We run leased machine tending cells in customers' workshops and repair them ourselves. We need a six-axis arm that loads and unloads machining centres, supplied with its gripper.

1. Volume: 1,500 arms a year. The maker is a casting and machining shop with three-axis mills. It cannot grind or lap gear teeth after hardening.
2. Reach: 1811 mm from the base's turning axis to the wrist centre.
3. Payload: 20 kg on the tool face, gripper included, with its centre of gravity up to 80 mm ahead of the face and 50 mm off its centre. The gripper handles blanks of up to 6 kg.
4. Exchange: from letting go of one part in the machine to presenting the next there, 8 s at most.
5. Motion: the base swings at least 300° in all. The forearm rolls at least half a turn either way.
6. Access: with the wrist straight, the last 400 mm of the arm and all its lines pass a loading hatch 320 mm square.
7. Interfaces: four M16 floor bolts on a 300 mm square, and a tool face to ISO 9409-1-50-4-M6.
8. Supply: our separate control cabinet gives 200 V three-phase, 24 V and 5 V. Air is at 6 bar. Mean draw is 1 kW at most.
9. Surroundings: coolant mist and chips. IP54 for the arm, IP67 for the wrist, which works inside the machine.
10. Repeatability: 0.1 mm at the tool face.
11. If power or air fails, the arm stays where it is and the gripper keeps its blank.
12. Mass: 300 kg at most with the tool, the limit of our hoists.
13. Repair: our fitters change any motor on site with hand tools. The arm never goes back to the maker for that.

**Design reasoning**

## What the load asks of each joint

The arm is 790 mm from shoulder to elbow. The wrist centre lies 835 mm ahead of the elbow and 250 mm above it, 872 mm in a straight line. With the shoulder 150 mm ahead of the base axis, reach is 150 + 790 + 872 = 1812 mm.

The tool face stands 132 mm ahead of the wrist centre, so the 20 kg hangs 212 mm ahead of it. At full stretch that is 1.87 m from J2: 20 × 9.81 × 1.87 = 367 N m. The links add about 800 N m, from estimated masses.

| Axis | Needed, N m | Motor × ratio | Given, rated / peak |
|---|---|---|---|
| J1 | 2,670 to reach 195°/s in 0.3 s (235 kg m² × 11.3 rad/s²) | 12 × 125.8 | 1170 / 2900 |
| J2 | 1,170 held | 12 × 141 | 1440 / 3900 |
| J3 | 410 held | 5 × 141 | 590 / 1500 |
| J4 | 55 held, forearm's own off-centre weight included | 1.3 × 75 | 73 / 210 |
| J5 | 55 held: 45 of load and 10 of J6's reaction through its mitre pair | 1.3 × 82.5 | 63 / 180 |
| J6 | 10 held | 1.3 × 50.1 | 45 / 130 |

The given torques allow for estimated friction, and J1's rated value for its reducer's limit of 1,176 N m. J2 holds the arm without a balancing spring, but its 270 N m in hand would be used up by 17 kg more at the wrist centre. The castings beyond J2 are therefore aluminium.

## Choices that shape the arm

| Question | Taken | Weighed against | Why that loses |
|---|---|---|---|
| Reducers at J1 to J3 | Cycloidal, about 1 arc minute | Planetary, about 3 | 3 arc minutes at 1.66 m is 1.45 mm at the wrist |
| Drive of J5 | Motor along the forearm, right-angle gears | Motor and reducer in line with J5 | 48 + about 50 + 128 = 226 mm to one side; with 128 mm for the lines opposite, 354 mm misses the 320 mm hatch |
| Lines past J4 | Through a hollow joint | Looped outside | Half a turn at 150 mm radius needs 470 mm of slack either way |

## A slim wrist from a shop that can't grind teeth

Both wrist motors lie in the forearm's solid side, which ends 131 mm from the J4 line. J5's drives one spur stage and J6's two, and each ends in a hypoid pair: two starts on 55 teeth at J5, two on 40 at J6. One pair gives a large reduction and turns the corner, and J5's ring leaves room inside for J6's drive.

The pinions are cylindrical with 30° flanks, so a lathe can chase them and a three-axis mill can cut the rings. Flanks are crowned 0.025 mm to keep contact off the edges. After hardening they are polished, phosphated and run in. A shim under each ring sets about 3 arc minutes of backlash.

J6's ring gear is nested inside J5's and turns the hollow flange through a mitre pair. The price is that J5's motion also turns J6's motor. Both axes at full speed in the worse sense would ask (550 + 360) × 50.1 / 6 = 7,600 rpm of a 5,000 rpm motor, so the controller must slow one.

Crossed roller bearings carry J4, J5 and J6, each taking thrust and tilt in a single row.

## Castings

The lower arm is a hollow casting with 12 mm walls. Its slender stretch has a section modulus of about 116 cm³, so J2's whole peak torque bends it at 3,900,000 / 116,000 = 34 MPa. Three 44 mm openings in its inner face carry the core.

Pedestal and turret are ductile iron. They sit close to the J1 axis, where weight adds little inertia.

## Pieces

| Pieces | Material | Process | What it asks of the shape |
|---|---|---|---|
| Pedestal, turret | Ductile iron | Sand cast, machined | Draft, cored rooms, raised pads to face |
| Lower arm, elbow casing, forearm, wrist housing and body, cast covers, valve box | Aluminium A356 | Sand cast, machined | The same |
| Hypoid and mitre gears | 16MnCr5 | Turned, teeth chased or milled, case-hardened | Run-out behind the pinion teeth |
| Spur gears | 16MnCr5 | Hobbed, case-hardened, seats ground | Hubs below the tooth roots or clear of the hob |
| Spindle, hub, flange, cable pipe | Steel C45 | Turned, seal tracks hardened and ground | Plain tracks |
| Motor plates, J6 gear case | Aluminium 6061 | Milled | Pockets open to one side |
| Motor hoods | ABS, 2.5 mm | Vacuum formed | At least 3° of draft |
| Brackets, cable covers | Sheet steel | Laser cut, bent | Inner bend radius of one thickness |
| Gripper fingers | Aluminium 7075 | Milled | One outline, cut from flat bar |

The main bought parts are the motors with brakes and absolute encoders, the three reducers, bearings, seals, gripper, valves and the rotary feed-through.

## Lines from floor to gripper

The harness enters at the rear of the pedestal and rises through a 62 mm bore on the J1 axis. It loops past shoulder and elbow in sleeves and is clamped along the lower arm between them. The wrist motors' cables go on through J4's 56 mm bore. Tool lines and motor cables have separate 22 mm ways there. Over 200° of roll the motor cables twist along 750 mm and the tool lines along 690 mm.

At the wrist the tool lines pass a grommet on the J5 axis itself, so J5 twists them but doesn't pull them. A rotary feed-through lets J6 turn without winding them up.

## Holding on when supply fails

Each motor's brake closes without current. J2's holds 12 × 141 = 1,692 N m against 1,170, and J3's 8 × 141 = 1,128 against 410. Those of J4 to J6, 1.3 N m each, hold 98, 107 and 65 against 55, 55 and 10. The valve's spring returns it to "close", and check valves on the gripper trap its air.

The 50 mm cylinder gives about 1,000 N, or 500 N a jaw. At a friction of 0.2 the jaws hold 2 × 500 × 0.2 = 200 N, against 59 N for a 6 kg blank at rest.

## Building and repairing it

The turret takes the J1 reducer upside down, then goes onto the pedestal. J2's drive and the lower arm follow. Elbow and forearm are built on the bench, as is the wrist unit with both motors. Harness, oil, grease and covers come next, then mastering by a pin hole in either link of each joint. Valve box and tool go on last.

The arm is propped first, as each brake comes out with its motor. J1 to J3's motors come out once their hoods are off. J4's is under a sheet cover, and its gear oil is drained first. Under the forearm's cover, J5's draws back 31 mm, just enough to clear its pinion, with the wrist drained but in place. J6's has no such room. Its fitter undoes four M6 and two M5 screws and takes the wrist unit out sideways.

## Check against the brief

- **Volume and shop:** no tooth is ground or lapped. Output isn't shown: the mill hours for 1,500 arms a year have to be worked out, and hobbing placed, as the brief gives the shop no hobbing machine. Not costed.
- **Reach:** met, 1812 mm.
- **Payload:** met on held torque at every axis. J5's 63 N m assumes a tooth friction of 0.10, to be tested. J1's start has only 2,900 − 2,670 = 230 N m in hand on an estimated inertia, which must be worked out from final masses, or the start slowed. Strength and wear of the hypoid and mitre teeth aren't shown and need a calculation before release.
- **6 kg blanks:** missed at J1's hardest start, met only at rest. Gripper and blank, about 10.5 kg at 0.41 m from the wrist centre, load J5 with some 42 N m, much as the full payload does. Coolant could halve the grip to 100 N, to be tested, while J1's hardest start pushes a blank 2.3 m from its axis sideways with 6 × 11.3 × 2.3 = 156 N. As J1 reaches full speed the blank also pulls outward with 6 × 3.4² × 2.3 = 160 N, 223 N together, so one with flat sides can slip even dry. Before release the fingers must be changed to enclose the blank by its shape, so that friction alone never carries it. Their outlines have to be worked out from the customers' blanks, and each kind may need a set of its own. The model still has fingers that don't enclose the blank.
- **Exchange:** planned at 6.7 s, to be tested.
- **Motion:** met, 340° at the base against 300°, and 200° either way at the forearm against 180°.
- **Hatch:** met, about 260 × 275 mm over the lines against 320 × 320. Their loop stands about 205 mm off the wrist's axis and must be watched inside the machine.
- **Interfaces:** met at the floor and at the tool. The tool face has the standard's hole pattern, a 31.5 mm centring recess to H7 and a 63 mm front to h8. A front of 104 mm, as wide as the rotary feed-through, would let no tool centre on its outside. The wells of the adapter's eight M4 screws reach out to 65.5 mm and each notch 11.5° of the front's edge, which leaves 360 − 8 × 11.5 = 268° to centre on.
- **Supply:** voltages and air met; 1 kW mean to be tested.
- **IP54 and IP67:** to be tested. Gear rooms and motor plugs are sealed. The pedestal's connector plate would let spray in through a bare joint, so it closes on a gasket of cellular rubber, 3 mm thick in a 2 mm rebate. That is soft enough for a plate whose screws stand up to 174 mm apart.
- **Repeatability:** to be tested. If the load reverses, 1 arc minute at J1 is 0.57 mm at the tool face at full reach, and J5's 3 are 0.115 mm, so programs should approach from one side.
- **Power or air failure:** met on brake torque; the trapped air is to be tested.
- **Mass:** met, 258 kg against 300.
- **Motor change:** met by access, with J6 the slow one. J5's pinion, washer and screw head take 25 + 2 + 3 = 30 of the 31 mm, so the tolerance on the motor's length has to be agreed with its maker.

Three more weak spots remain. The sleeves at shoulder and elbow bend tighter than advised at the ends of travel, so they need longer loops or a more supple sleeve, and then a life test. With this tool the controller holds J5 to 140° either way, and the tool lines may bear only about 130°, to be tested; if so, that limit must come down. J4 to J6 have no mechanical stops. An overrun at J4 or J5 would tear the lines, so the buyer must be asked whether the cabinet monitors their limits safely.

design.py (build123d, millimetres) builds the pieces and their assembly, and ends with product, the parts list, where each made piece names the folder of its shop programs. Its other words: bodies: what moves as one, the first standing still; joins: how the copies of a body hold; joints: a tree, each at 0 in the pose drawn; couples: gears, screws, belts and cables; order: each copy with the way it comes from, and how far; show: about six seconds of the product at work; stands: false if it is held, hung or bolted down; mounted: what a wall, door or bench holds; yearly: how many are made in a year; spec: the ratings, loads, sizes and flows of such a product; drives: what moves each axis; tools: tool points with their payload; harnesses: wires and cables with their ends, holds and runs, cut to length; tolerances: datums, sizes and fits that matter, by piece. Part 1 of 5:

FILE: design.py
"""Six-axis machine tending arm with a hollow wrist: 20 kg payload, 1811 mm reach."""
from contextlib import contextmanager
from functools import cache
from math import acos, asin, atan2, ceil, copysign, cos, degrees, dist, hypot, pi, radians, sin, sqrt, tan
from typing import NamedTuple

from build123d import *


# ---------------------------------------------------------------- axes

SHOULDER_X, SHOULDER_Z, ARM, OFFSET, FOREARM, FLANGE = 150, 525, 790, 250, 835, 100
POSE = {"J1": 0, "J2": 59, "J3": 19, "J4": 180, "J5": -40, "J6": 0}
# With this tool on the flange the controller keeps J5 within 140 degrees either way; the range is the bare wrist's
TRAVEL = {"J1": (-170, 170), "J2": (-100, 160), "J3": (-90, 190), "J4": (-200, 200), "J5": (-180, 180), "J6": (-450, 450)}

# ---------------------------------------------------------------- gearing


class Hypoid(NamedTuple):
    """A high-ratio hypoid pair in the ring's frame: tooth tips on z = 0, the pinion along X, coming from -X."""
    teeth: int
    starts: int
    offset: float
    inside: float
    outside: float
    pinion: float  # pitch diameter
    lead: float
    toe: float
    heel: float
    fillet: float  # at the root of the ring's teeth

    pitch = property(lambda s: s.lead / s.starts)
    addendum = property(lambda s: round(0.24 * s.pitch, 1))
    height = property(lambda s: s.pinion / 2 - s.addendum)  # of the pinion's axis
    tip = property(lambda s: round(s.pinion + 2 * s.addendum, 1))
    root = property(lambda s: round(s.pinion - 0.62 * s.pitch, 1))
    thickness = property(lambda s: 0.53 * s.pitch)  # of the pinion's tooth, along its axis
    climb = property(lambda s: s.lead / (pi * s.pinion))  # tangent of the lead angle
    slope = property(lambda s: TAN30 * hypot(1, s.climb))  # of a 30 degree flank, along the pinion's axis
    advance = property(lambda s: s.pitch * s.teeth / (2 * pi))  # of the pinion's teeth, for a radian of the ring
    mesh = property(lambda s: s.crossing((s.inside + s.outside) / 2))
    face = property(lambda s: s.crossing(s.inside) - s.crossing(s.outside))
    ratio = property(lambda s: -s.teeth / s.starts)

    def crossing(self, d):
        """Where the pinion's axis passes over this diameter of the ring."""
        return -sqrt((d / 2) ** 2 - self.offset ** 2)


# The pinions are cylindrical and the flanks 30 degrees, for lathe and three-axis mill; after the quench they are polished, phosphated and run in, not lapped
# A shim under each ring sets 3 arc minutes of backlash where the mesh is tightest
J4_PAIR = Hypoid(50, 2, 32, 114, 140, 18, 10.6, -43, -68, 0.75)
J5_PAIR = Hypoid(55, 2, 26.5, 88, 108, 17, 7.4, -33.5, -50, 0.5)
J6_PAIR = Hypoid(40, 2, -20, 60, 76, 18, 7.4, -19, -35, 0.5)
# The flanks bear on their middles: the ring's are crowned toward toe and heel, the pinion's relieved toward tip and root
CROWNING, TIP_RELIEF, FLANK_PLAY, TOE_CHAMFER = 0.025, 0.025, 0.04, 1.5
RUN_OUT, RUN_OUT_RADIUS = 8, 2  # the groove behind a pinion's teeth
# Mitre pair with 20 degree involute teeth, contact ratio 1.6; a shim behind each gear sets it to 3 arc minutes
BEVEL_D, BEVEL_TEETH, BEVEL_TIP, BEVEL_ROOT, BEVEL_FILLET, BEVEL_PLAY = 84, 30, 2.5, 3.1, 0.8, 0.02
BEVEL_TOE, BEVEL_HEEL = 0.86, 1.08  # where the gaps begin and run out, as shares of the cone
# Shims are chosen at assembly, in steps of 0.01, and are drawn at their mean. A piece that clamps a bearing's ring stands off its seat by the nip
SHIM, NIP = 0.5, 0.2
BACKLASH, CENTRE_HOLE = 0.06, 2.5
KEYS = {9: (3, 1.4), 10: (3, 1.4), 15: (5, 2.3), 19: (6, 2.8), 24: (8, 3.3)}  # bore: width, depth in the hub
CHIP_ROOM, CHIP_LAND = 4, 3  # the groove that a blind keyway runs out into, and the plain bore beyond it
PLAY, TIGHT = 0.04, 0.02  # off a spigot that slips in; on a shaft that is pressed in
PILOT_PLAY = 0.02  # off the h7 spigot of a large motor or a reducer, at the middle of its band


class Wheel(NamedTuple):
    module: float
    teeth: int
    z0: float
    z1: float
    bore: float = 0


CENTRE_GEAR, J1_PINION = Wheel(2, 89, 342, 356), Wheel(2, 26, 43, 59, 24)
J2_SUN, J3_SUN = Wheel(1.25, 18, 71, 84, 24), Wheel(1, 18, 46, 56, 19)
MOTOR_PINION, J5_MOTOR_PINION = Wheel(1, 24, 13, 25, 9), Wheel(0.6, 28, 13, 25, 9)
J4_WHEEL, J5_WHEEL, J6_WHEEL = Wheel(1, 72, 0, 10, 15), Wheel(0.6, 84, 0, 10, 10), Wheel(1, 38, 0, 10, 10)
CRANK_TEETH, RING_PINS, J1_REDUCTION = 63, 40, 36.75


class Motor(NamedTuple):
    """A flange servo motor: its face on z = 0, the shaft along +Z, the sockets toward +X."""
    square: float
    length: float
    flange: float
    spigot: float
    circle: float
    screw: int
    shaft: float
    reach: float
    cap: float  # across the pulse coder
    cap_length: float
    rotor: float
    end_screw: int
    shoulder: float = 0  # where a small motor's shaft steps down from its journal

    large = property(lambda s: s.square > 100)
    journal = property(lambda s: s.shaft + 3 * bool(s.shoulder))

    def spots(self, u=0, v=0):
        return [(u + a, v + b) for a, b in circle_of(self.circle, 4, 45)]


MAIN_MOTOR = Motor(130, 189, 14, 110, 145, 8, 24, 50, 88, 33, 72, 8)
J3_MOTOR = Motor(130, 130, 14, 110, 145, 8, 19, 30, 88, 33, 72, 6)
WRIST_MOTOR = Motor(60, 100, 8, 50, 70, 5, 9, 24, 44, 28, 32, 3, 4)  # its shaft end is IEC 60072 9 x 20


class Reducer(NamedTuple):
    """A two-stage cycloidal reducer: the case's seat on z = 0, the output toward +Z."""
    case: float
    case_length: float
    pilot: float
    circle: float
    screw: int
    carrier: float
    inner: float
    output: float
    output_screw: int
    output_spots: list
    sun: Wheel
    motor: float  # where the motor's face lies
    grip: float  # of the case under the heads of its screws

    crank_radius = property(lambda s: s.sun.module * (s.sun.teeth + CRANK_TEETH) / 2)


def in_threes(d, angles):
    return [polar(d / 2, 90 + 120 * k + a) for k in range(3) for a in angles]


J2_REDUCER = Reducer(238, 40, 198, 218, 10, 180, -14, 45, 12, in_threes(130, (-27, -9, 9, 27)) + in_threes(84, (0,)), J2_SUN, -100, 28)
J3_REDUCER = Reducer(184, 46, 152, 168, 8, 140, 1, 52, 10, in_threes(82, (-26, 0, 26)), J3_SUN, -57, 36)
OUTPUT_PILOT, CRANKS = 50, (30, 150, 270)


# ---------------------------------------------------------------- sketches and features

CUT, KEEP = Mode.SUBTRACT, Mode.INTERSECT
TAN30 = tan(radians(30))
COARSE = {3: 0.5, 4: 0.7, 5: 0.8, 6: 1, 8: 1.25, 10: 1.5, 12: 1.75, 16: 2}
CLEAR = {3: 3.4, 4: 4.5, 5: 5.5, 6: 6.6, 8: 9, 10: 11, 12: 13.5, 16: 18}
HEAD = {3: 5.5, 4: 7, 5: 8.5, 6: 10, 8: 13, 10: 16, 12: 18, 16: 24}
BUTTON = {3: 5.7, 4: 7.6, 5: 9.5, 8: 14}
CLINCH = {4: (5.4, 7.9, 2), 5: (6.4, 8.7, 2), 6: (8.7, 11, 4)}  # shank, outside, height
SOCKET = {3: 2.5, 4: 3, 5: 4, 6: 5, 8: 6, 10: 8, 12: 10, 16: 14}
# An O-ring round a spigot lies in a chamfer of 1.4 cords: squeezed 18%, 80% full. In a face groove it is squeezed 23%, 77% full
CRUSH, GROOVE_CORD, GROOVE_WIDTH, GROOVE_DEPTH = 1.4, 1.5, 2, 1.15
SPOT_FACE = 18  # under a plug's collar
WAYS = {"+X": (1, 0, 0), "-X": (-1, 0, 0), "+Y": (0, 1, 0), "-Y": (0, -1, 0), "+Z": (0, 0, 1), "-Z": (0, 0, -1)}


def facing(way, x=0, y=0, z=0):
    """A plane that looks one way. Its first axis is X, or Y where it looks along X."""
    return Plane((x, y, z), x_dir=WAYS["+Y" if "X" in way else "+X"], z_dir=WAYS[way])


def polar(r, angle):
    return r * cos(radians(angle)), r * sin(radians(angle))


def circle_of(d, count, start=0):
    return [polar(d / 2, start + 360 * k / count) for k in range(count)]


def grid(us, vs):
    return [(u, v) for u in us for v in vs]


def rect(u0, u1, v0, v1):
    return [(u0, v0), (u1, v0), (u1, v1), (u0, v1)]


def octagon(half, flat):
    return [(half, -flat), (half, flat), (flat, half), (-flat, half), (-half, flat), (-half, -flat), (-flat, -half), (flat, -half)]


def mirrored(points):
    """Half an outline, completed across its first axis."""
    return [*points, *[(p[0], -p[1], *p[2:]) for p in reversed(points) if p[1]]]


def inset(points, by):
    """The outline moved inward: all edges alike, or each by its own amount, from the edge that ends at the first corner."""
    amounts = by if isinstance(by, list) else [by] * len(points)
    corners = [Vector(*p[:2]) for p in points]
    hand = 1 if sum(corners[k - 1].cross(p).Z for k, p in enumerate(corners)) > 0 else -1
    normals = [Vector(0, 0, hand).cross(p - corners[k - 1]).normalized() for k, p in enumerate(corners)]
    moved = [p + (a * (s - t * a.dot(b)) + b * (t - s * a.dot(b))) / (1 - a.dot(b) ** 2)
             for p, a, b, s, t in zip(corners, normals, [*normals[1:], normals[0]], amounts, [*amounts[1:], amounts[0]])]
    return [(p.X, p.Y) for p in moved]


def stepped(outside, inside=None, edge=0.5):
    """A turned profile from its steps (z, diameter, z, diameter, ..., z), with a chamfer on each square outer edge."""
    def corners(steps):
        return [(d, z) for k, d in enumerate(steps) if k % 2 for z in (steps[k - 1], steps[k + 1])]
    return chamfered(corners(outside) + corners(inside or (outside[0], 0, outside[-1]))[::-1], edge)


def chip_room(bore, floor):
    """The groove near the floor of a blind keyed bore: its diameter, from, to."""
    return bore + 2 * KEYS[bore][1] + 1.4, floor - CHIP_LAND - CHIP_ROOM, floor - CHIP_LAND


def drill_point(profile, d, z):
    """The profile of a blind bore whose floor at z ends in the point of a drill of this diameter."""
    hole = min(p[0] for p in profile)
    k = next(k for k, p in enumerate(profile) if p[0] < d and p[1] == z)
    return [*profile[:k - 1], (hole, round(z + (d - hole) / 2 / tan(radians(70)), 2)), (d, z), *profile[k + 1:]]


def chamfered(profile, edge=0.5):
    result = []
    for k, (d, z) in enumerate(profile):
        a, b = (Vector((p[0] - d) / 2, p[1] - z) for p in (profile[k - 1], profile[(k + 1) % len(profile)]))
        size = min(edge, 0.4 * a.length, 0.4 * b.length)
        if d and abs(a.dot(b)) < 1e-9 and a.cross(b).Z < 0 and size > 0.25:
            result += [(round(d + 2 * size * v.X / v.length, 3), round(z + size * v.Y / v.length, 3)) for v in (a, b)]
        else:
            result.append((d, z))
    return result


def outline(plane, points, r=0):
    """A face from its corners, each rounded by r or by a radius of its own."""
    corners, stretches = [Vector(*p[:2]) for p in points], []
    for k, p in enumerate(corners):
        radius = points[k][2] if len(points[k]) > 2 else r
        a, b = (corners[k - 1] - p).normalized(), (corners[(k + 1) % len(corners)] - p).normalized()
        half = radians(a.get_angle(b)) / 2
        run = radius / tan(half)
        stretches.append([p + a * run, p + (a + b).normalized() * radius * (1 / sin(half) - 1), p + b * run] if radius else [p])
    edges = []
    for k, stretch in enumerate(stretches):
        if len(stretch) > 1:
            edges.append(Edge.make_three_point_arc(*stretch))
        onward = stretches[(k + 1) % len(stretches)][0]
        if (onward - stretch[-1]).length > 1e-6:
            edges.append(Edge.make_line(stretch[-1], onward))
    return plane * Face(Wire(edges))


def prism(plane, points, length, r=0, mode=Mode.ADD):
    extrude(outline(plane, points, r), length, dir=plane.z_dir, mode=mode)


def turned(profile, plane=Plane.XY, mode=Mode.ADD, r=0):
    """Revolves (diameter, height) corners about the plane's normal."""
    side = Plane(plane.origin, x_dir=plane.x_dir, z_dir=-plane.y_dir)
    revolve(outline(side, [(p[0] / 2, *p[1:]) for p in profile], r), Axis(plane.origin, plane.z_dir), mode=mode)


def rounds(plane, d, z0, z1, spots=((0, 0),), mode=Mode.ADD):
    with Locations(*[plane.location * Pos(u, v, (z0 + z1) / 2) for u, v in spots]):
        Cylinder(d / 2, abs(z1 - z0), mode=mode)


def blend(r, *points):
    """Fillets the inside corners of a casting that run past these points, one by one."""
    for point in points:
        fillet(edges().sort_by_distance(point)[0], r)


class Holes(NamedTuple):
    """Like holes in a face whose normal points out of the metal. kind: drill, tap, ream, or clinch for a clinch nut of size d.
    well: diameter and height of a counterbore that has the face for its floor."""
    plane: Plane
    spots: list
    d: float
    depth: float
    kind: str = "drill"
    through: bool = False
    well: tuple = ()
    fine: float = 0
    point: float = 140  # of the drill

    @property
    def pitch(self):
        return self.fine or COARSE[self.d]

    @property
    def bore(self):
        return CLINCH[self.d][0] if self.kind == "clinch" else self.d

    @property
    def drill(self):
        return {"tap": lambda: self.d - self.pitch, "ream": lambda: self.d - 0.2}.get(self.kind, lambda: self.d)()

    @property
    def drilled(self):
        return self.depth + (0 if self.through else 2 * self.pitch if self.kind == "tap" else 1.5 if self.kind == "ream" else 0)

    def places(self, above=0):
        return [self.plane.location * Pos(u, v, above) for u, v in self.spots]

    def threads(self):
        return [{"male": False, "d": self.d, "pitch": self.pitch, "from": a.position, "to": b.position}
                for a, b in zip(self.places(), self.places(-self.depth)) if self.kind == "tap"]

    def cut(self):
        r, core = self.bore / 2, self.drill / 2
        mouth = [(0, 0), (r, 0)]
        if self.well:
            mouth = [(0, self.well[1]), (self.well[0] / 2, self.well[1]), (self.well[0] / 2, 0), (r, 0)]
        floor = [(0, -self.depth)] if self.through else [(core, -self.depth), (core, -self.drilled), (0, -self.drilled - core / tan(radians(self.point / 2)))]
        hole = Solid.revolve(outline(Plane.XZ, list(dict.fromkeys([*mouth, (r, -self.depth), *floor]))), 360, Axis.Z)
        add([place * hole for place in self.places()], mode=CUT)


class Seat(NamedTuple):
    """A round bore, depth below its plane. fit: finished to its band; lead: its chamfer."""
    plane: Plane
    d: float
    depth: float
    fit: bool = False
    lead: float = 0
    band: str = "H7"

    bore = property(lambda s: s.d - TIGHT * (s.band == "N7"))

    def cut(self):
        mouth = [(self.bore + 2 * self.lead, 0), (self.bore, -self.lead)] if self.lead else [(self.bore, 0)]
        turned([(0, 0), *mouth, (self.bore, -self.depth), (0, -self.depth)], self.plane, CUT)


class Groove(NamedTuple):
    """An O-ring's groove in a face, along an outline whose corners are rounded by r."""
    plane: Plane
    points: list
    r: float

    def path(self):
        return outline(Plane.XY, self.points, self.r).outer_wire()

    def cut(self):
        outer, inner = (Face(self.path().offset_2d(side * GROOVE_WIDTH / 2)) for side in (1, -1))
        extrude(self.plane * (outer - inner), GROOVE_DEPTH, dir=-self.plane.z_dir, mode=CUT)


class Flat(NamedTuple):
    """A milled face: all within the outline goes, from the plane up by rise. r is the radius in its corners."""
    plane: Plane
    points: list
    rise: float
    r: float = 10.5

    def cut(self):
        prism(self.plane, self.points, self.rise, self.r, CUT)


class Panel(NamedTuple):
    """A flat of a sheet metal piece. A flange is (start, end, angle, panel) on an edge of the anticlockwise outline;
    its own first axis runs away from the bend and its second along the edge. windows are cut through."""
    points: list
    flanges: list = ()
    windows: list = ()


class Sheet(NamedTuple):
    """A sheet metal piece; its bends have an inner radius of one thickness."""
    plane: Plane
    t: float
    panel: Panel

    def bend(self, plane, start, end, angle):
        """The plane at which a bend begins, its axis, and the plane of the flange."""
        a, b = (plane.from_local_coords(p) for p in (start, end))
        root = Plane(a, x_dir=(b - a).cross(plane.z_dir), z_dir=plane.z_dir)
        height = 2 * self.t if angle > 0 else -self.t
        axis = Axis(a + plane.z_dir * height, (a - b) * angle)
        return root, axis, Plane(root.location * Pos(Z=height) * Rot(Y=-angle) * Pos(Z=-height))

    def flange(self, *path):
        """The plane of a flange, by its place in each panel's list."""
        plane, panel = self.plane, self.panel
        for k in path:
            *edge, panel = panel.flanges[k]
            plane = self.bend(plane, *edge)[2]
        return plane

    def fold(self, plane, panel):
        prism(plane, panel.points, self.t)
        for window in panel.windows:
            prism(plane, window, self.t, 3, CUT)
        for start, end, angle, child in panel.flanges:
            root, axis, onward = self.bend(plane, start, end, angle)
            section = Plane(root.origin, x_dir=root.y_dir, z_dir=root.x_dir)
            revolve(outline(section, rect(0, dist(start, end), 0, self.t)), axis, abs(angle))
            self.fold(onward, child)


def tapped(plane, spots, m, depth=0, **more):
    return Holes(plane, spots, m, depth or 2 * m + 1, "tap", **more)


def reamed(plane, spots, d, depth, **more):
    return Holes(plane, spots, d, depth, "ream", **more)


def zero_mark(plane):
    """Each joint has one such hole in either link."""
    return Holes(plane.offset(1), [(0, 0)], 4, 6, point=118)


def clinched(plane, spots, m, sheet):
    return Holes(plane, spots, m, sheet, "clinch", True)


def sealed(plane, d, depth, cord=2):
    """A fitted bore whose chamfer takes an O-ring."""
    return Seat(plane, d, depth, True, CRUSH * cord)


def round_groove(plane, r):
    return Groove(plane, rect(-r, r, -r, r), r)


def passing(plane, spots, m, depth, well=0):
    return Holes(plane, spots, CLEAR[m], depth, through=True, well=(HEAD[m] + 1.5 + m // 10 * 0.5, well) if well else ())


def port(name, plane, length, through=True, sunk=2):
    """A way for grease or oil. Its plug seals on a spot face, sunk below the cast skin, as DIN 3852 asks."""
    seat = plane.offset(-sunk)
    return {name: tapped(seat, [(0, 0)], 10, 10, fine=1, well=(SPOT_FACE, sunk)), f"{name} way": Holes(seat, [(0, 0)], 8, length - sunk, through=through)}


def machine(features):
    for feature in features.values():
        feature.cut()


def turned_piece(profile, features=None):
    with BuildPart() as piece:
        turned(profile)
        machine(features or {})
    return piece.part


def sheet_piece(sheet, features):
    with BuildPart() as piece:
        sheet.fold(sheet.plane, sheet.panel)
        machine(features)
    return piece.part


def machined_casting(casting, features):
    with BuildPart() as piece:
        add(casting)
        machine(features)
    return piece.part


def through(holes, grip, well=0):
    """The clearance holes of a piece, grip thick, that is screwed onto these tapped holes."""
    return passing(holes.plane.offset(grip), holes.spots, holes.d, grip, well)


def level(z, way="+Z"):
    return facing(way, z=z)


def keyseat(d, middle, length):
    """A DIN 6885 keyseat on the +X side of a shaft."""
    width = KEYS[d][0]
    return Flat(facing("+X", x=d / 2 - 0.6 * width), rect(-width / 2, width / 2, middle - length / 2, middle + length / 2), width, width / 2)


def keyway(bore, z0, z1):
    """The DIN 6885 keyway of a hub, toward +X."""
    width, depth = KEYS[bore]
    prism(Plane.XY.offset(z0), rect(0, bore / 2 + depth, -width / 2, width / 2), z1 - z0, mode=CUT)


def involute(base, r):
    """How far a 20 degree involute has turned at r since its pitch circle, in radians."""
    angle = acos(min(1, base / r))
    return tan(angle) - angle - tan(radians(20)) + radians(20)


def spur_teeth(module, teeth, z0, z1):
    """A 20 degree involute wheel with a tooth on +X."""
    pitch = module * teeth / 2
    base, tip, root = pitch * cos(radians(20)), pitch + module, pitch - 1.25 * module

    def half(r):
        return degrees((pi * module / 2 - BACKLASH) / (2 * pitch) - involute(base, r))

    low, edges = max(base, root), []
    for k in range(teeth):
        at, step = 360 * k / teeth, 360 / teeth
        for side in (-1, 1):
            edges.append(Edge.make_three_point_arc(*[polar(r, at + side * half(r)) for r in (low, pitch, tip)]))
            if root < low:
                edges.append(Edge.make_line(polar(root, at + side * half(low)), polar(low, at + side * half(low))))
        edges.append(Edge.make_line(polar(tip, at - half(tip)), polar(tip, at + half(tip))))
        edges.append(Edge.make_line(polar(root, at + half(low)), polar(root, at + step - half(low))))
    extrude(Pos(Z=z0) * Face(Wire(edges)), z1 - z0, dir=(0, 0, 1))


def ring_gap(pair, count=7):
    """Sections of a tooth gap from heel to toe. Each is the room that the pinion's tooth sweeps, cut where it passes under the pinion's axis."""
    def half_width(at, side):
        x = at + side * pair.thickness / 2
        swept = (pair.climb + (pair.advance - abs(pair.offset)) / x) ** 2 / (4 * pair.slope / pair.pinion - 2 * side / x)
        return (pair.thickness + FLANK_PLAY) / 2 + swept + CROWNING * (2 * (x - pair.mesh) / pair.face) ** 2

    sections, top = [], 0.3
    for k in range(count):
        run = (pair.face + 1.3 * pair.pitch) * (k / (count - 1) - 0.5)
        left, right = (side * (half_width(pair.mesh + run, side) + (pair.addendum + top) * pair.slope) for side in (-1, 1))
        place = Rot(Z=degrees(run / copysign(pair.advance, pair.offset))) * facing("-Y", pair.mesh + run, pair.offset).location
        sections.append(outline(Plane(place), [(left, top), ((left + right) / 2, top - (right - left) / 2 / pair.slope, pair.fillet), (right, top)]))
    return sections


def ring_teeth(pair):
    """Tooth gaps in the face z = 0, conjugate to the pinion."""
    gap = Solid.make_loft([section.outer_wire() for section in ring_gap(pair)])
    add([Rot(Z=360 * k / pair.teeth) * gap for k in range(pair.teeth)], mode=CUT)


def pinion_gap(pair, height):
    """Half the width of a pinion's gap, so far above its pitch diameter."""
    return (pair.pitch - pair.thickness) / 2 + height * pair.slope + TIP_RELIEF * (height / pair.addendum) ** 4


def pinion_teeth(pair):
    """The pinion's helical gaps, round at the root. z runs toward its tip from the ring's axis, and a tooth faces the ring at the mesh."""
    heights = [share * pair.addendum for share in (-1.05, -0.7, -0.35, 0, 0.4, 0.8, 1.2)]
    left, right = ([(pair.pinion / 2 + h, 0, side * pinion_gap(pair, h)) for h in heights] for side in (-1, 1))
    section = Face(Wire([Edge.make_spline([Vector(p) for p in flank]) for flank in (left, right)]
                        + [Edge.make_three_point_arc(left[0], (pair.root / 2, 0, 0), right[0]), Edge.make_line(left[-1], right[-1])]))
    turn = Solid.sweep(section, Wire([Edge.make_helix(pair.lead, pair.lead, pair.root / 2, lefthand=pair.offset > 0)]), is_frenet=True)
    first = pair.heel - pair.pitch / 2
    for start in range(pair.starts):
        phase = 360 * (first - pair.mesh - (start + 0.5) * pair.pitch) / (-pair.lead if pair.offset > 0 else pair.lead)
        for k in range(ceil((pair.toe - pair.heel + pair.pitch) / pair.lead)):
            add(Pos(Z=first + k * pair.lead) * Rot(Z=phase) * turn, mode=CUT, clean=False)


def back_cone(across, height):
    """A point by a mitre gear's first tooth gap. The apex is the origin and the teeth face +Z."""
    return Vector(BEVEL_D / 2 + height / sqrt(2), across, -BEVEL_D / 2 + height / sqrt(2))


def bevel_flank(count=7):
    """The involute on the back cone as (across, height), from the root's fillet to past the tip."""
    pitch, low, high = BEVEL_D / sqrt(2), BEVEL_FILLET - BEVEL_ROOT, BEVEL_TIP + 0.3
    half_gap = (pi * BEVEL_D / BEVEL_TEETH / 4 + BEVEL_PLAY / 2) / pitch
    radii = [pitch + low + (high - low) * k / (count - 1) for k in range(count)]
    points = [polar(r, degrees(half_gap + involute(pitch * cos(radians(20)), r))) for r in radii]
    return [(across, along - pitch) for along, across in points]


BEVEL_FLOOR = [(0.2, -BEVEL_ROOT), (0.95, 0.25 - BEVEL_ROOT)]  # the start and the middle of the root's fillet


def bevel_gap(share):
    """The section of a tooth gap at this share of the cone."""
    left, right = ([back_cone(side * across, height) * share for across, height in BEVEL_FLOOR + bevel_flank()] for side in (-1, 1))
    flanks = [edge for points in (left, right) for edge in (Edge.make_three_point_arc(*points[:3]), Edge.make_spline(points[2:]))]
    return Wire([*flanks, Edge.make_line(left[0], right[0]), Edge.make_line(left[-1], right[-1])])


def bevel_rim():
    """A mitre gear's blank from the foot of its back cone, over the tips, to the foot of its toe."""
    at = lambda h, k: (round((BEVEL_D + h * sqrt(2)) * k, 2), round((-BEVEL_D / 2 + h / sqrt(2)) * k, 2))
    return [at(-BEVEL_ROOT - 0.5, 1), at(BEVEL_TIP, 1), at(BEVEL_TIP, BEVEL_TOE), at(-BEVEL_ROOT - 0.5, BEVEL_TOE)]


def bevel_teeth():
    gap = Solid.make_loft([bevel_gap(k) for k in (BEVEL_TOE - 0.01, BEVEL_HEEL)], ruled=True)
    add([Rot(Z=360 * k / BEVEL_TEETH) * gap for k in range(BEVEL_TEETH)], mode=CUT)


# ---------------------------------------------------------------- pedestal

FOOT, FOOT_HOLES, FOOT_T, PEDESTAL_TOP, PEDESTAL_WALL, PEDESTAL_ROOF, PEDESTAL_REAR = 343, 300, 22, 257, 16, 234, -164
# J1's stop post flares into its buttress just under the spring pin, which folds first: half its outline as (z, y)
STOP_POST = 312
STOP_OUTLINE = [(STOP_POST, 12.8, 2), (299, 13.2, 8), (290, 26, 8), (230, 56)]
PIPE, J1_PILOT = 70, 110
PEDESTAL_WINDOW = rect(-74, 74, 42, 204)
# The connector plate's soft gasket lies in a rebate round the window. It is 3 thick, and drawn as the plate squeezes it
PLATE_GASKET = (facing("-X", x=PEDESTAL_REAR + 2), rect(-81, 81, -211, -37), 2, 10.5)
# J1's grease goes in under the carrier, rises through the reducer and leaves by the turret
J1_GREASE, J1_GREASE_RISE = facing("-Y", 20, -148, 241), (20, -42)
PEDESTAL = {
    "pilot": sealed(level(PEDESTAL_TOP), J1_PILOT, 8),
    "roof": Seat(level(PEDESTAL_ROOF - 2, "-Z"), 176, 2),
    "pipe bore": sealed(level(PEDESTAL_ROOF, "-Z"), PIPE, 16),
    "carrier": passing(level(PEDESTAL_TOP), circle_of(150, 8), 12, PEDESTAL_TOP - PEDESTAL_ROOF),
    "pipe": tapped(level(PEDESTAL_ROOF, "-Z"), circle_of(92, 4, 45), 5),
    "floor": Holes(level(FOOT_T - 2), circle_of(FOOT_HOLES * sqrt(2), 4, 45), 18, FOOT_T - 2, through=True, well=(33, 2)),  # for the customer's M16 floor bolts
    "plate": tapped(facing("-X", x=PEDESTAL_REAR), grid((-87, 87), (-45, -130, -215)), 5),
    "plate gasket": Flat(*PLATE_GASKET),
    "earth": tapped(facing("-X", x=PEDESTAL_REAR, z=234), [(0, 0)], 6),  # for the customer's earth wire
    "datum": reamed(level(0, "-Z"), grid([158], (-110, 110)), 10, FOOT_T, through=True),  # for the pins of floor plate and mastering fixture
    "J1 zero": zero_mark(facing("-Y", y=-147.5, z=236)),
    **port("J1 inlet", J1_GREASE, J1_GREASE_RISE[1] + 4 - J1_GREASE.origin.Y, False, 6),
    "J1 inlet rise": Holes(level(PEDESTAL_TOP - 8), [J1_GREASE_RISE], 8, 8),
}


@cache
def pedestal_skin():
    half = FOOT / 2
    foot = mirrored([(half, half - 14), (half - 14, half), (70, half), (55, 140), (-55, 140), (-70, half), (14 - half, half), (-half, half - 14)])
    with BuildPart() as skin:
        prism(facing("+X", x=-half), [(y, z, *r) for z, y, *r in mirrored(STOP_OUTLINE)], 50)
        prism(facing("-Y", y=half), [(PEDESTAL_REAR - 0.2, 230), (-126, 230), (-128, STOP_POST), (PEDESTAL_REAR + 1.4, STOP_POST)], FOOT, mode=KEEP)
        turned([(0, 0), (338, 0), (292, PEDESTAL_TOP - 5, 8), (0, PEDESTAL_TOP - 5)])
        prism(facing("-Y", y=half), [(152, 0), (200, 0), (200, PEDESTAL_TOP), (146.5, PEDESTAL_TOP)], FOOT, mode=CUT)
        for points, z0, z1, r in ((foot, 0, FOOT_T, 6), (rect(-171, -100, -104, 104), 0, 238, 6)):
            loft([outline(level(z0), points, r), outline(level(z1), inset(points, (z1 - z0) * tan(radians(1.2))), r)])
        turned([(0, PEDESTAL_TOP - 6), (204, PEDESTAL_TOP - 6), (196, PEDESTAL_TOP), (0, PEDESTAL_TOP)])
        prism(facing("-X", x=PEDESTAL_REAR), rect(-118, 118, -252, -30), 10, mode=CUT)
        blend(4, (-102, 0, PEDESTAL_TOP - 5), (PEDESTAL_REAR, 0, 30), (-121, -101, 122), (-121, 101, 122))
        fillet([edge for edge in skin.edges().filter_by_position(Axis.Z, FOOT_T - 0.01, FOOT_T + 0.01) if edge.center().X > 0 and edge.is_interior], 5)
    return skin.part


@cache
def pedestal_room():
    with BuildPart() as room:
        turned([(0, 0), (338 - 2 * PEDESTAL_WALL, 0), (296 - 2 * PEDESTAL_WALL, PEDESTAL_ROOF - 2, 16), (0, PEDESTAL_ROOF - 2)])
        prism(level(0), rect(150 - PEDESTAL_WALL, 200, -200, 200), PEDESTAL_TOP, mode=CUT)
        prism(facing("+X", x=-180), PEDESTAL_WINDOW, 100, 14)
    return room.part


def make_pedestal():
    return machined_casting(pedestal_skin() - pedestal_room(), PEDESTAL)


# The plate carries the two heavy-duty connectors, the air inlet and the battery case
CONNECTORS, AIR_INLET, BATTERY = [(-46, 101), (46, 101)], (0, 112), (0, 182)
CONNECTOR_SPOTS = grid((-16, 16), (-51.5, 51.5))  # size 16B: holes 32 x 103, cut-out 35 x 82
PLATE_FACE = facing("+X", x=PEDESTAL_REAR - 3)
PLATE_OUT = facing("-X", x=PEDESTAL_REAR - 3)
CONNECTOR_PLATE = Sheet(PLATE_FACE, 3, Panel([(*p, 8) for p in rect(-96, 96, 35, 225)], windows=[rect(y - 17.5, y + 17.5, z - 41, z + 41) for y, z in CONNECTORS]))
CONNECTOR_PLATE_HOLES = {
    "pedestal": through(PEDESTAL["plate"], 3),
    "connectors": clinched(PLATE_OUT, [(y + u, v - z) for y, z in CONNECTORS for u, v in CONNECTOR_SPOTS], 4, 3),
    "battery": clinched(PLATE_OUT, grid((-66, 66), [-BATTERY[1]]), 4, 3),
    "air": Holes(PLATE_FACE.offset(3), [AIR_INLET], 14, 3, through=True),
    "lead": Holes(PLATE_FACE.offset(3), [BATTERY], 16, 3, through=True),
    "bracket": passing(PLATE_OUT, grid((-15, 15), [-64]), 5, 3),
}
CLAMP_LENGTH, CLAMP_WIDTH, CLAMP_HEIGHT, CLAMP_BORE, CLAMP_SPOTS = 59, 30, 42, 30, [(-20, 0), (20, 0)]  # DIN 3015-1, group 4


def clamp_holes(seat, **more):
    return tapped(seat, CLAMP_SPOTS, 6, **more)


PEDESTAL_CLAMP = Plane((-62, 0, 80), x_dir=(0, 1, 0), z_dir=(0, 0, 1))
PEDESTAL_BRACKET = Sheet(level(77), 3, Panel(mirrored([(PEDESTAL_REAR + 6, -27), (-45, -30, 4)]),
                                           [((PEDESTAL_REAR + 6, 27), (PEDESTAL_REAR + 6, -27), -90, Panel(rect(0, 19, 0, 54)))]))
PEDESTAL_BRACKET_HOLES = {
    "plate": clinched(facing("-X", x=PEDESTAL_REAR), CONNECTOR_PLATE_HOLES["bracket"].spots, 5, 3),
    "clamp": clinched(PEDESTAL_CLAMP, CLAMP_SPOTS, 6, 3),
}


def make_connector_plate():
    return sheet_piece(CONNECTOR_PLATE, CONNECTOR_PLATE_HOLES)


def make_pedestal_bracket():
    return sheet_piece(PEDESTAL_BRACKET, PEDESTAL_BRACKET_HOLES)


def make_plate_gasket():
    return plate_piece(*PLATE_GASKET, {"window": Flat(PLATE_GASKET[0], [(y, -z) for y, z in PEDESTAL_WINDOW], 2, 14)})


# ---------------------------------------------------------------- J1 drive

TURRET_FOOT, TURRET_DECK, J1_MOTOR_Z = 330, 388, 400
J1_MOTOR_Y = CENTRE_GEAR.module * (CENTRE_GEAR.teeth + J1_PINION.teeth) / 2
CABLE_PIPE = stepped((PEDESTAL_ROOF - 6, 106, PEDESTAL_ROOF, PIPE - PLAY, TURRET_DECK + 2), (PEDESTAL_ROOF - 6, 62, TURRET_DECK + 2), 1)
CABLE_PIPE_HOLES = {"pedestal": through(PEDESTAL["pipe"], 6)}
# The centre gear takes its bearing on the bench, so its screws lie outside the bearing's rim
J1_INPUT = tapped(level(340), circle_of(110, 6), 5)
CENTRE_GEAR_HUB = stepped((336, 80 - PLAY, 340, 120, CENTRE_GEAR.z1, 86, 361, 80, 371), (336, 72, 371))
CENTRE_GEAR_HOLES = {"input": through(J1_INPUT, 10, 6)}
J1_PINION_WEB = 55
J1_PINION_HUB = drill_point(stepped((18, 40, J1_PINION.z1), (18, J1_PINION.bore, MAIN_MOTOR.reach, 9, J1_PINION_WEB, 17, J1_PINION.z1)), 19, MAIN_MOTOR.reach)


def gear_piece(wheel, hub, floor=0, features=None):
    """A spur wheel on its turned hub. Its keyway runs through, or into the groove near the floor of a blind bore."""
    start, end = min(z for _, z in hub), max(z for _, z in hub)
    with BuildPart() as piece:
        spur_teeth(*wheel[:4])
        turned(hub)
        bore = hub[next(k for k, p in enumerate(hub) if p[1] == end) + 1:]
        turned([(0, bore[0][1]), *bore, (0, bore[-1][1])], mode=CUT)
        if floor:
            rounds(Plane.XY, *chip_room(wheel.bore, floor), mode=CUT)
        if wheel.bore:
            keyway(wheel.bore, start, floor - CHIP_LAND if floor else end)
        machine(features or {})
    return piece.part


def make_cable_pipe():
    return turned_piece(CABLE_PIPE, CABLE_PIPE_HOLES)


def make_centre_gear():
    return gear_piece(CENTRE_GEAR, CENTRE_GEAR_HUB, features=CENTRE_GEAR_HOLES)


def make_j1_pinion():
    return gear_piece(J1_PINION, J1_PINION_HUB, MAIN_MOTOR.reach)


# ---------------------------------------------------------------- turret and its covers

J2_SEAT = facing("-Y", SHOULDER_X, -70, SHOULDER_Z)
J2_MOTOR_SEAT = facing("+Y", SHOULDER_X, J2_SEAT.origin.Y - J2_REDUCER.motor, SHOULDER_Z)
J1_MOTOR_SEAT = facing("+Z", 0, J1_MOTOR_Y, J1_MOTOR_Z)
BUFFER_RADIUS, J1_STOP_RADIUS, STOP_PIN = 152, 147, 20
# The lugs that J2's buffer meets are 28 x 48, long in the way of the blow
J2_LUGS = [(Plane(J2_SEAT.location * Rot(Z=90 - limit + 15 * behind)), behind) for limit, behind in zip(TRAVEL["J2"], (1, -1))]
# The hoods' walls have draft for their forming tools
HOOD_WALL, HOOD_DRAFT, HOOD_RIM, HOOD_TOP, HOOD_FRONT, HOOD_REAR, HOOD_BOTTOM = 2.5, 3, 32.3, 678, 268, -212, 394
HOOD_OUTLINE = [(HOOD_REAR, 490), (-167, HOOD_BOTTOM), (217, HOOD_BOTTOM), (HOOD_FRONT, 470), (HOOD_FRONT, 643), (95, 643), (18, HOOD_TOP), (-130, HOOD_TOP), (HOOD_REAR, 600)]
HOOD_TAPER = 11
HOOD_SCATTER = 0.08  # the hoods' screws are drawn where the thickest formed wall puts them; they are tightened onto it
HOOD_DRAFTS = [HOOD_TAPER, 10, *[HOOD_DRAFT] * 6, 8]


def hood_wall(way, distance, rim, draft=HOOD_DRAFT):
    """The inner face of a hood's drafted wall, looking out, with its first axis from the rim toward the crown."""
    out, (c, s) = Vector(WAYS[way]), polar(1, draft)
    return Plane(out * distance + Vector(0, rim, 0), x_dir=Vector(0, c, 0) - out * s, z_dir=out * c + Vector(0, s, 0)).offset(-HOOD_WALL)


def radial(angle, r, z):
    return Plane((*polar(r, angle), z), x_dir=(0, 0, 1), z_dir=polar(1, angle))


J1_OUTLET = radial(-118.5, 170, 346)
J2_OUTLET, COVER_BOSS = facing("+Z", 165, -42, 646), facing("-Y", 18, -43, 522)
WINDOW_FLOOR = J2_SEAT.origin.Y + 30  # of the cored window under J2; this wall covers the blind holes of the reducer's screws


# Seats and threads of both drives
TURRET = {
    "J1 pilot": sealed(level(TURRET_FOOT, "-Z"), 200, 8),
    "gear room": Seat(level(TURRET_FOOT + 8, "-Z"), 188, 23),
    "bearing": Seat(level(361, "-Z"), 100, 10, True, 1),
    "relief": Seat(level(371, "-Z"), 93, 1),
    "seal": Seat(level(372, "-Z"), 85, 8, True, 0.5),
    "pipe": Seat(level(380, "-Z"), PIPE + 2, TURRET_DECK - 380),
    "J1 case": tapped(level(TURRET_FOOT, "-Z"), circle_of(226, 8, 22.5), 12, 23),
    "stop": Holes(level(TURRET_FOOT, "-Z"), [(J1_STOP_RADIUS, 0)], STOP_PIN, 32, through=True),
    "J1 spigot": sealed(J1_MOTOR_SEAT, MAIN_MOTOR.spigot, 7),
    "pinion room": Seat(J1_MOTOR_SEAT.offset(-7), 62, 54),
    "J1 motor": tapped(J1_MOTOR_SEAT, MAIN_MOTOR.spots(), 8, 18),
    "J2 pilot": sealed(J2_SEAT, J2_REDUCER.pilot, 10),
    "crank room": Seat(J2_SEAT.offset(-10), 188, 22),
    "J2 case": tapped(J2_SEAT, circle_of(J2_REDUCER.circle, 12), 10),
    "J2 spigot": sealed(J2_MOTOR_SEAT, MAIN_MOTOR.spigot, 25),
    "J2 motor": tapped(J2_MOTOR_SEAT, MAIN_MOTOR.spots(), 8, 18),
    "panel": tapped(J2_MOTOR_SEAT, grid([-92], (-40, 40)), 6),
    "cover": tapped(level(TURRET_DECK), grid([-146], (-32, 19)), 6),
    "cover side": tapped(COVER_BOSS, [(0, 0)], 6, 14, through=True),
    "fixture": Holes(level(TURRET_FOOT, "-Z"), [polar(150, a) for a in (-50, -135, 160)], 6.6, 62, through=True),  # for the fixture's screws
    "bracket": tapped(level(TURRET_DECK), grid((-105, -71), [-38]), 6),
    "rear eye": tapped(level(TURRET_DECK), [(-171, -6)], 10),
    "top eye": tapped(level(646), [(221, -36)], 10),
    **port("J1 outlet", J1_OUTLET, 78),
    **port("J2 outlet", J2_OUTLET, 42),
    "hood": tapped(hood_wall("+X", HOOD_FRONT, HOOD_RIM), grid([18], (500, 585)), 5, 14, through=True),
    "J1 zero": zero_mark(facing("-Y", y=-165, z=342)),
    "J2 zero": zero_mark(facing("+X", HOOD_FRONT, -38, SHOULDER_Z)),
}


@cache
def turret_casting():
    def upright(y, rear, front, by=0):
        corners = inset([(76, 334), (177, 334), (HOOD_FRONT, 470), (HOOD_FRONT, 643), (32, 643), (32, 478), (76, 400)], by)
        return outline(facing("-Y", y=y), [(*p, r) for p, r in zip(corners, (4, 12, 40, front, rear, 60, 20))])

    with BuildPart() as casting:
        turned([(0, TURRET_FOOT), (330, TURRET_FOOT), (330, 356, 6), (274, TURRET_DECK - 4, 10), (0, TURRET_DECK - 4)])
        loft([upright(-66, 110, 110, 4), upright(-60, 114, 114), upright(-30, 114, 100), upright(27, 70, 35)], ruled=True)
        rounds(J2_SEAT, 240, -22, 0)
        prism(J2_MOTOR_SEAT, rect(-108, 70, -70, 70), -8, 24)
        loft([outline(level(334), [(60, 0), (172, 0), (140, 95), (60, 150)], 8), outline(level(390), [(60, 0), (209, 0), (200, 45), (60, 120)], 8)])
        loft([outline(level(338), rect(-50, 50, 60, 166), 20), outline(level(372), rect(-70, 70, 45, 185), 20),
              outline(level(J1_MOTOR_Z), rect(-68, 68, 47, 183), 20)], ruled=True)
        prism(level(335), rect(-188, -132, -72, 36), TURRET_DECK - 335, 8)
        prism(level(370), rect(-120, -56, -60, -26), TURRET_DECK - 370, 6)
        prism(facing("+Z", *TURRET["top eye"].spots[0], J2_OUTLET.origin.Z), rect(-17, 17, -17, 17), -46, 5)
        prism(J2_OUTLET, rect(-22, 16, -15, 15), -20, 4)
        prism(J1_OUTLET, rect(-13, 13, -18, 18), -25, 5)
        for lug, behind in J2_LUGS:
            stop = rect(BUFFER_RADIUS - 14, BUFFER_RADIUS + 14, -14 * behind, 34 * behind)
            prism(lug.offset(-31), rect(90, BUFFER_RADIUS + 21, -21 * behind, 41 * behind), 26, 20)
            prism(lug.offset(-10), stop, 52, 13)
            blend(5, lug.from_local_coords((BUFFER_RADIUS + 14, 10 * behind, -5)))
        prism(COVER_BOSS, rect(-10, 22, -10, 10), -14, 4)
        for u, v in TURRET["hood"].spots:
            prism(TURRET["hood"].plane, rect(-14, u + 10, v - 11, v + 11), -14, 4)
        turned([(0, -30), (164, -30), (164, -75, 10), (0, -75)], J2_SEAT, CUT)
        prism(facing("-Y", y=28), [(90, 396), (192, 396), (226, 447), (150, 422), (84, 440)], 28 - WINDOW_FLOOR, 5, CUT)
        prism(level(362), [(112, WINDOW_FLOOR), (172, WINDOW_FLOOR), (168, 24), (112, 60)], 40, 8, CUT)
        blend(5, (68, -40, SHOULDER_Z), (-77, -142, 359), (112, 5, 362))
        blend(3, (-164, -19, 335), (-88, -26, TURRET_DECK - 4), (0, 46, TURRET_DECK - 4), (76, -30, TURRET_DECK - 4), (0, 165, 338))
    return casting.part


def make_turret():
    return machined_casting(turret_casting(), TURRET)


def hood_form(points, drafts, rim, crown, r, bevel, wall):
    """A drafted hood, bevelled at its crown and rounded all over by r, less its wall. It runs on past its rim."""
    def section(y, by):
        return outline(facing("-Y", y=y), inset(points, [by + (y - rim) * tan(radians(draft)) for draft in drafts]))

    mitre = wall * tan(radians(22.5))
    with BuildPart() as form:
        loft([section(rim - 30, wall), section(crown - bevel - mitre, wall), section(crown - wall, bevel + mitre)], ruled=True)
        fillet(form.edges().filter_by_position(Axis.Y, rim, crown + 1), r - wall)
    return form.part


@cache
def turret_hood_form(wall):
    return hood_form(HOOD_OUTLINE, HOOD_DRAFTS, HOOD_RIM, 276, 30, 44, wall)


WING_X, WING_ANGLE, TAB, WING_WINDOW = -92, 20, 24, rect(7, 37, 205, 268)
TOP_TAB = HOOD_TOP - HOOD_WALL / cos(radians(HOOD_DRAFT)) + 2.3 * tan(radians(HOOD_DRAFT)) - 4 * tan(radians(45 + HOOD_DRAFT / 2))
WING_SETBACK = 4 * tan(radians(WING_ANGLE / 2))
WING_SPAN = (WING_X - WING_SETBACK - HOOD_REAR - HOOD_WALL / cos(radians(HOOD_TAPER)) + 2.3 * tan(radians(HOOD_TAPER))) * cos(radians(HOOD_TAPER)) / cos(radians(WING_ANGLE - HOOD_TAPER))
REAR_TAB = WING_SPAN - WING_SETBACK - 4 * tan(radians(90 + HOOD_TAPER - WING_ANGLE) / 2)
WING = Panel([(0, 0), (34, 0, 30), (118, 79, 30), (118, 98), (REAR_TAB - 2, 98), (REAR_TAB - 2, 100), (REAR_TAB, 100), (REAR_TAB, 170), (REAR_TAB - 2, 170),
              (REAR_TAB - 2, 172), (118, 172), (118, 188, 30), (71, 283, 30), (0, 283)],
             [((REAR_TAB, 100), (REAR_TAB, 170), WING_ANGLE - HOOD_TAPER - 90, Panel(rect(0, TAB, 0, 70)))])
HOOD_PANEL = Sheet(facing("-Y", y=32), 2, Panel(
    [(WING_X, 395), (80, 395), (80, 600, 4), (125, 600), (125, 643), (95, 643), (18, HOOD_TOP, 30), (-18, HOOD_TOP), (-18, TOP_TAB - 2), (-20, TOP_TAB - 2), (-20, TOP_TAB),
     (-50, TOP_TAB), (-50, TOP_TAB - 2), (-52, TOP_TAB - 2), (-52, HOOD_TOP), (WING_X, HOOD_TOP)],
    [((-20, TOP_TAB), (-50, TOP_TAB), -HOOD_DRAFT - 90, Panel(rect(0, TAB, 0, 30))),
     ((WING_X, HOOD_TOP), (WING_X, 395), -WING_ANGLE, WING._replace(windows=[WING_WINDOW]))]))
TURRET_CLAMP = facing("-Y", -4, 30, 500)
HOOD_PANEL_HOLES = {
    "turret": through(TURRET["panel"], 2),
    "clamp": clinched(TURRET_CLAMP, CLAMP_SPOTS, 6, 2),
    "top": clinched(hood_wall("+Z", HOOD_TOP, HOOD_RIM), [(15, 35)], 5, 2),
    "rear": clinched(hood_wall("-X", -HOOD_REAR, HOOD_RIM, HOOD_TAPER), grid([53], (-520, -566)), 5, 2),
}
TURRET_HOOD = {
    "wing": Flat(HOOD_PANEL.flange(1).offset(-0.3), rect(-12, 140, -20, 305), 45),
    "motor pad": Flat(hood_wall("-Z", -HOOD_BOTTOM, HOOD_RIM).offset(-1.5), rect(-20, 156, -72, 72), 4.8),
    "front": through(TURRET["hood"], HOOD_WALL),
    "top": through(HOOD_PANEL_HOLES["top"], HOOD_WALL),
    "rear": through(HOOD_PANEL_HOLES["rear"], HOOD_WALL),
}


def hood_piece(form, rim, features):
    with BuildPart() as hood:
        add(form(0))
        add(form(HOOD_WALL), mode=CUT)
        split(bisect_by=facing("+Y", y=rim))
        machine(features)
    return hood.part


def make_turret_hood():
    return hood_piece(turret_hood_form, HOOD_RIM, TURRET_HOOD)


def make_hood_panel():
    return sheet_piece(HOOD_PANEL, HOOD_PANEL_HOLES)


COVER_TOP, COVER_SLOPE, COVER_SLANT = 598, 73, 85
COVER_DROP = COVER_TOP - TURRET_DECK - 6 - COVER_SLANT * sin(radians(COVER_SLOPE))


def strip(width, length, *more):
    """A run of flanges of one width: length, angle, length, ..."""
    return Panel(rect(0, length, 0, width), [((length, 0), (length, width), more[0], strip(width, *more[1:]))] if more else ())


CABLE_COVER = Sheet(level(COVER_TOP), 2, Panel(rect(-103, 27, -41, 28), [
    ((-103, 28), (-103, -41), -COVER_SLOPE, strip(69, COVER_SLANT, COVER_SLOPE - 90, COVER_DROP, 90, 21)),
    ((-102, -41), (27, -41), -90, Panel([(0, 0), (2, 0), (80, -26), (93, -26, 3), (93, 129, 3), (0, 129)]))]))
CABLE_COVER_HOLES = {"deck": through(TURRET["cover"], 2), "side": through(TURRET["cover side"], 2)}
SHOULDER_BRACKET = Sheet(level(TURRET_DECK), 3, Panel([(-118, -50), (-58, -50), (-58, -28, 4), (-118, -28, 4)], [((-118, -50), (-58, -50), 90, strip(60, 36, -125, 52))]))
SHOULDER_CLAMP = Plane(SHOULDER_BRACKET.flange(0, 0).location * Pos(34, 30, 3) * Rot(Z=-90))
SHOULDER_BRACKET_HOLES = {"turret": through(TURRET["bracket"], 3), "clamp": clinched(SHOULDER_CLAMP, CLAMP_SPOTS, 6, 3)}


def make_cable_cover():
    return sheet_piece(CABLE_COVER, CABLE_COVER_HOLES)


def make_shoulder_bracket():
    return sheet_piece(SHOULDER_BRACKET, SHOULDER_BRACKET_HOLES)


# Input gears: keyed on the motor's shaft and drawn onto its end by a screw
J2_NECK, J3_NECK = (19, 57), (15, 35)  # diameter, from

def input_hub(motor, sun, start, d, neck, drill):
    """The hub's shoulder is bevelled to clear the hob."""
    outside, hole = [(d, start), (d, neck[1] - 6), (d - 12, neck[1]), neck, (neck[0], sun.z1)], CLEAR[motor.end_screw]
    return drill_point(chamfered([*outside, (hole, sun.z1), (hole, motor.reach), (sun.bore, motor.reach), (sun.bore, start)]), drill, motor.reach)


J2_INPUT_HUB, J3_INPUT_HUB = input_hub(MAIN_MOTOR, J2_SUN, 16, 40, J2_NECK, 19), input_hub(J3_MOTOR, J3_SUN, 5, 32, J3_NECK, 14)


def make_j2_input_gear():
    return gear_piece(J2_SUN, J2_INPUT_HUB, MAIN_MOTOR.reach)


def make_j3_input_gear():
    return gear_piece(J3_SUN, J3_INPUT_HUB, J3_MOTOR.reach)


# ---------------------------------------------------------------- lower arm

J3_SEAT = facing("-Y", y=-77)
ARM_J2, ARM_J3 = facing("-Y", y=J2_SEAT.origin.Y - J2_REDUCER.output), facing("-Y", y=J3_SEAT.origin.Y - J3_REDUCER.output, z=ARM)
ARM_WALL, ARM_OPENINGS, ARM_OPENING = 12, (300, 445, 590), 44
ARM_CROWN = 1.5  # degrees of draft on both faces
# Along the arm: the inner face and its half width, the flank from, to and its half width, the outer face and its half width
ARM_ROWS = [(0, -121, 104, -128, -152, 110, -193, 90), (100, -121, 80, -134, -168, 96, -209, 69), (270, -156, 54, -168, -206, 67, -237, 44),
            (635, -156, 54, -168, -206, 67, -237, 44), (705, -135, 65, -146, -186, 77, -218, 52), (ARM, -135, 82, -142, -158, 88, -194, 64)]
ARM_CLAMPS = [facing("-Y", y=-234, z=z) for z in (196, 712)]
BUFFER_SEAT, J2_BUFFER, J3_BUFFER = facing("+Y", y=-121, z=BUFFER_RADIUS), (44, 30), (36, 24)  # a buffer's diameter and its spigot's
# J3's buffer stands on the elbow casing, in the middle of the sector that the arm never enters; it meets either end of the arm's lug
J3_STOP_RADIUS, OVERRUN, J3_LUG = 122, 3, facing("+Y", y=-98, z=ARM)
J3_STOP_ANGLE = 90 - sum(TRAVEL["J3"]) / 2
J3_LUG_HALF = J3_STOP_ANGLE + 90 + TRAVEL["J3"][0] - OVERRUN - degrees(asin(J3_BUFFER[0] / 2 / J3_STOP_RADIUS))
J2_RECESS, J2_BOSS = Seat(ARM_J2.offset(95), 158, 63), ARM_J2.offset(52)
J3_ZERO = Plane(Rot(Y=-75))  # the way that J3's zero marks look
CHANNEL_Y, CHANNEL_SPACER, CHANNEL_SCREWS = -271, 35, (284, 668)
LOWER_ARM = {
    "J2 pilot": sealed(facing("+Y", y=ARM_J2.origin.Y), OUTPUT_PILOT, 8, 1),
    "J3 pilot": sealed(facing("+Y", y=ARM_J3.origin.Y, z=ARM), OUTPUT_PILOT, 8, 1),
    "J3 recess": Seat(ARM_J3.offset(84), 104, 58),
    "J2 carrier": Holes(ARM_J2.offset(30), J2_REDUCER.output_spots, CLEAR[12], 30, through=True, well=(22, 2)),
    "J3 carrier": passing(ARM_J3.offset(26), J3_REDUCER.output_spots, 10, 26),
    "cap": tapped(ARM_J3.offset(26), [(0, 0)], 8, 12),
    # Grease goes in through each carrier and leaves on the motor's side; J3's inlet lies under the cap
    **port("J2 inlet", J2_BOSS, 44),
    **port("J3 inlet", Plane(ARM_J3.location * Pos(0, -19.5, 26)), 18),
    "buffer seat": Seat(BUFFER_SEAT, J2_BUFFER[1], 8.5, True, 0.5),
    "equipment": tapped(BUFFER_SEAT, [(42, 0)], 6, 9),
    **{f"{name} notch": Flat(facing("-Y", y=-182), rect(side * 85, side * 125, 10, 46), 22, 8.5) for name, side in (("front", 1), ("rear", -1))},
    "buffer": tapped(BUFFER_SEAT.offset(-8.5), [(0, 0)], 12, 24.5),
    "channel": tapped(facing("-Y", y=CHANNEL_Y + CHANNEL_SPACER), grid((-30, 30), CHANNEL_SCREWS), 6, 10, well=(14, 3)),
    "fixture": Holes(facing("-Y", y=-239), grid([0], ARM_OPENINGS), 6.6, 15, through=True),  # for the fixture's screws
    "lower clamp": clamp_holes(ARM_CLAMPS[0]),
    "upper clamp": clamp_holes(ARM_CLAMPS[1]),
    "J2 zero": zero_mark(facing("+X", 110, -140, 0)),
    "J3 zero": zero_mark(Plane(Pos(0, -150, ARM) * J3_ZERO.location).offset(88)),
}


def arm_half(row, wall=0):
    """Half a section of the lower arm as (x, y, radius)."""
    z, inner, inner_half, a, b, half, outer, outer_half = row
    crown = tan(radians(ARM_CROWN))
    side = [(inner_half, inner), (half, a), (half, b), (outer_half, outer)]
    whole = inset([(0, inner + crown * inner_half), *side, (0, outer - crown * outer_half), *[(-x, y) for x, y in reversed(side)]], wall)
    return [(*p, r) for p, r in zip(whole, (0, 6, 6, 12, 8, 0))]


def arm_section(row, wall=0):
    half = arm_half(row, wall)
    return outline(level(row[0]), half + [(-x, y, r) for x, y, r in half[-2:0:-1]])
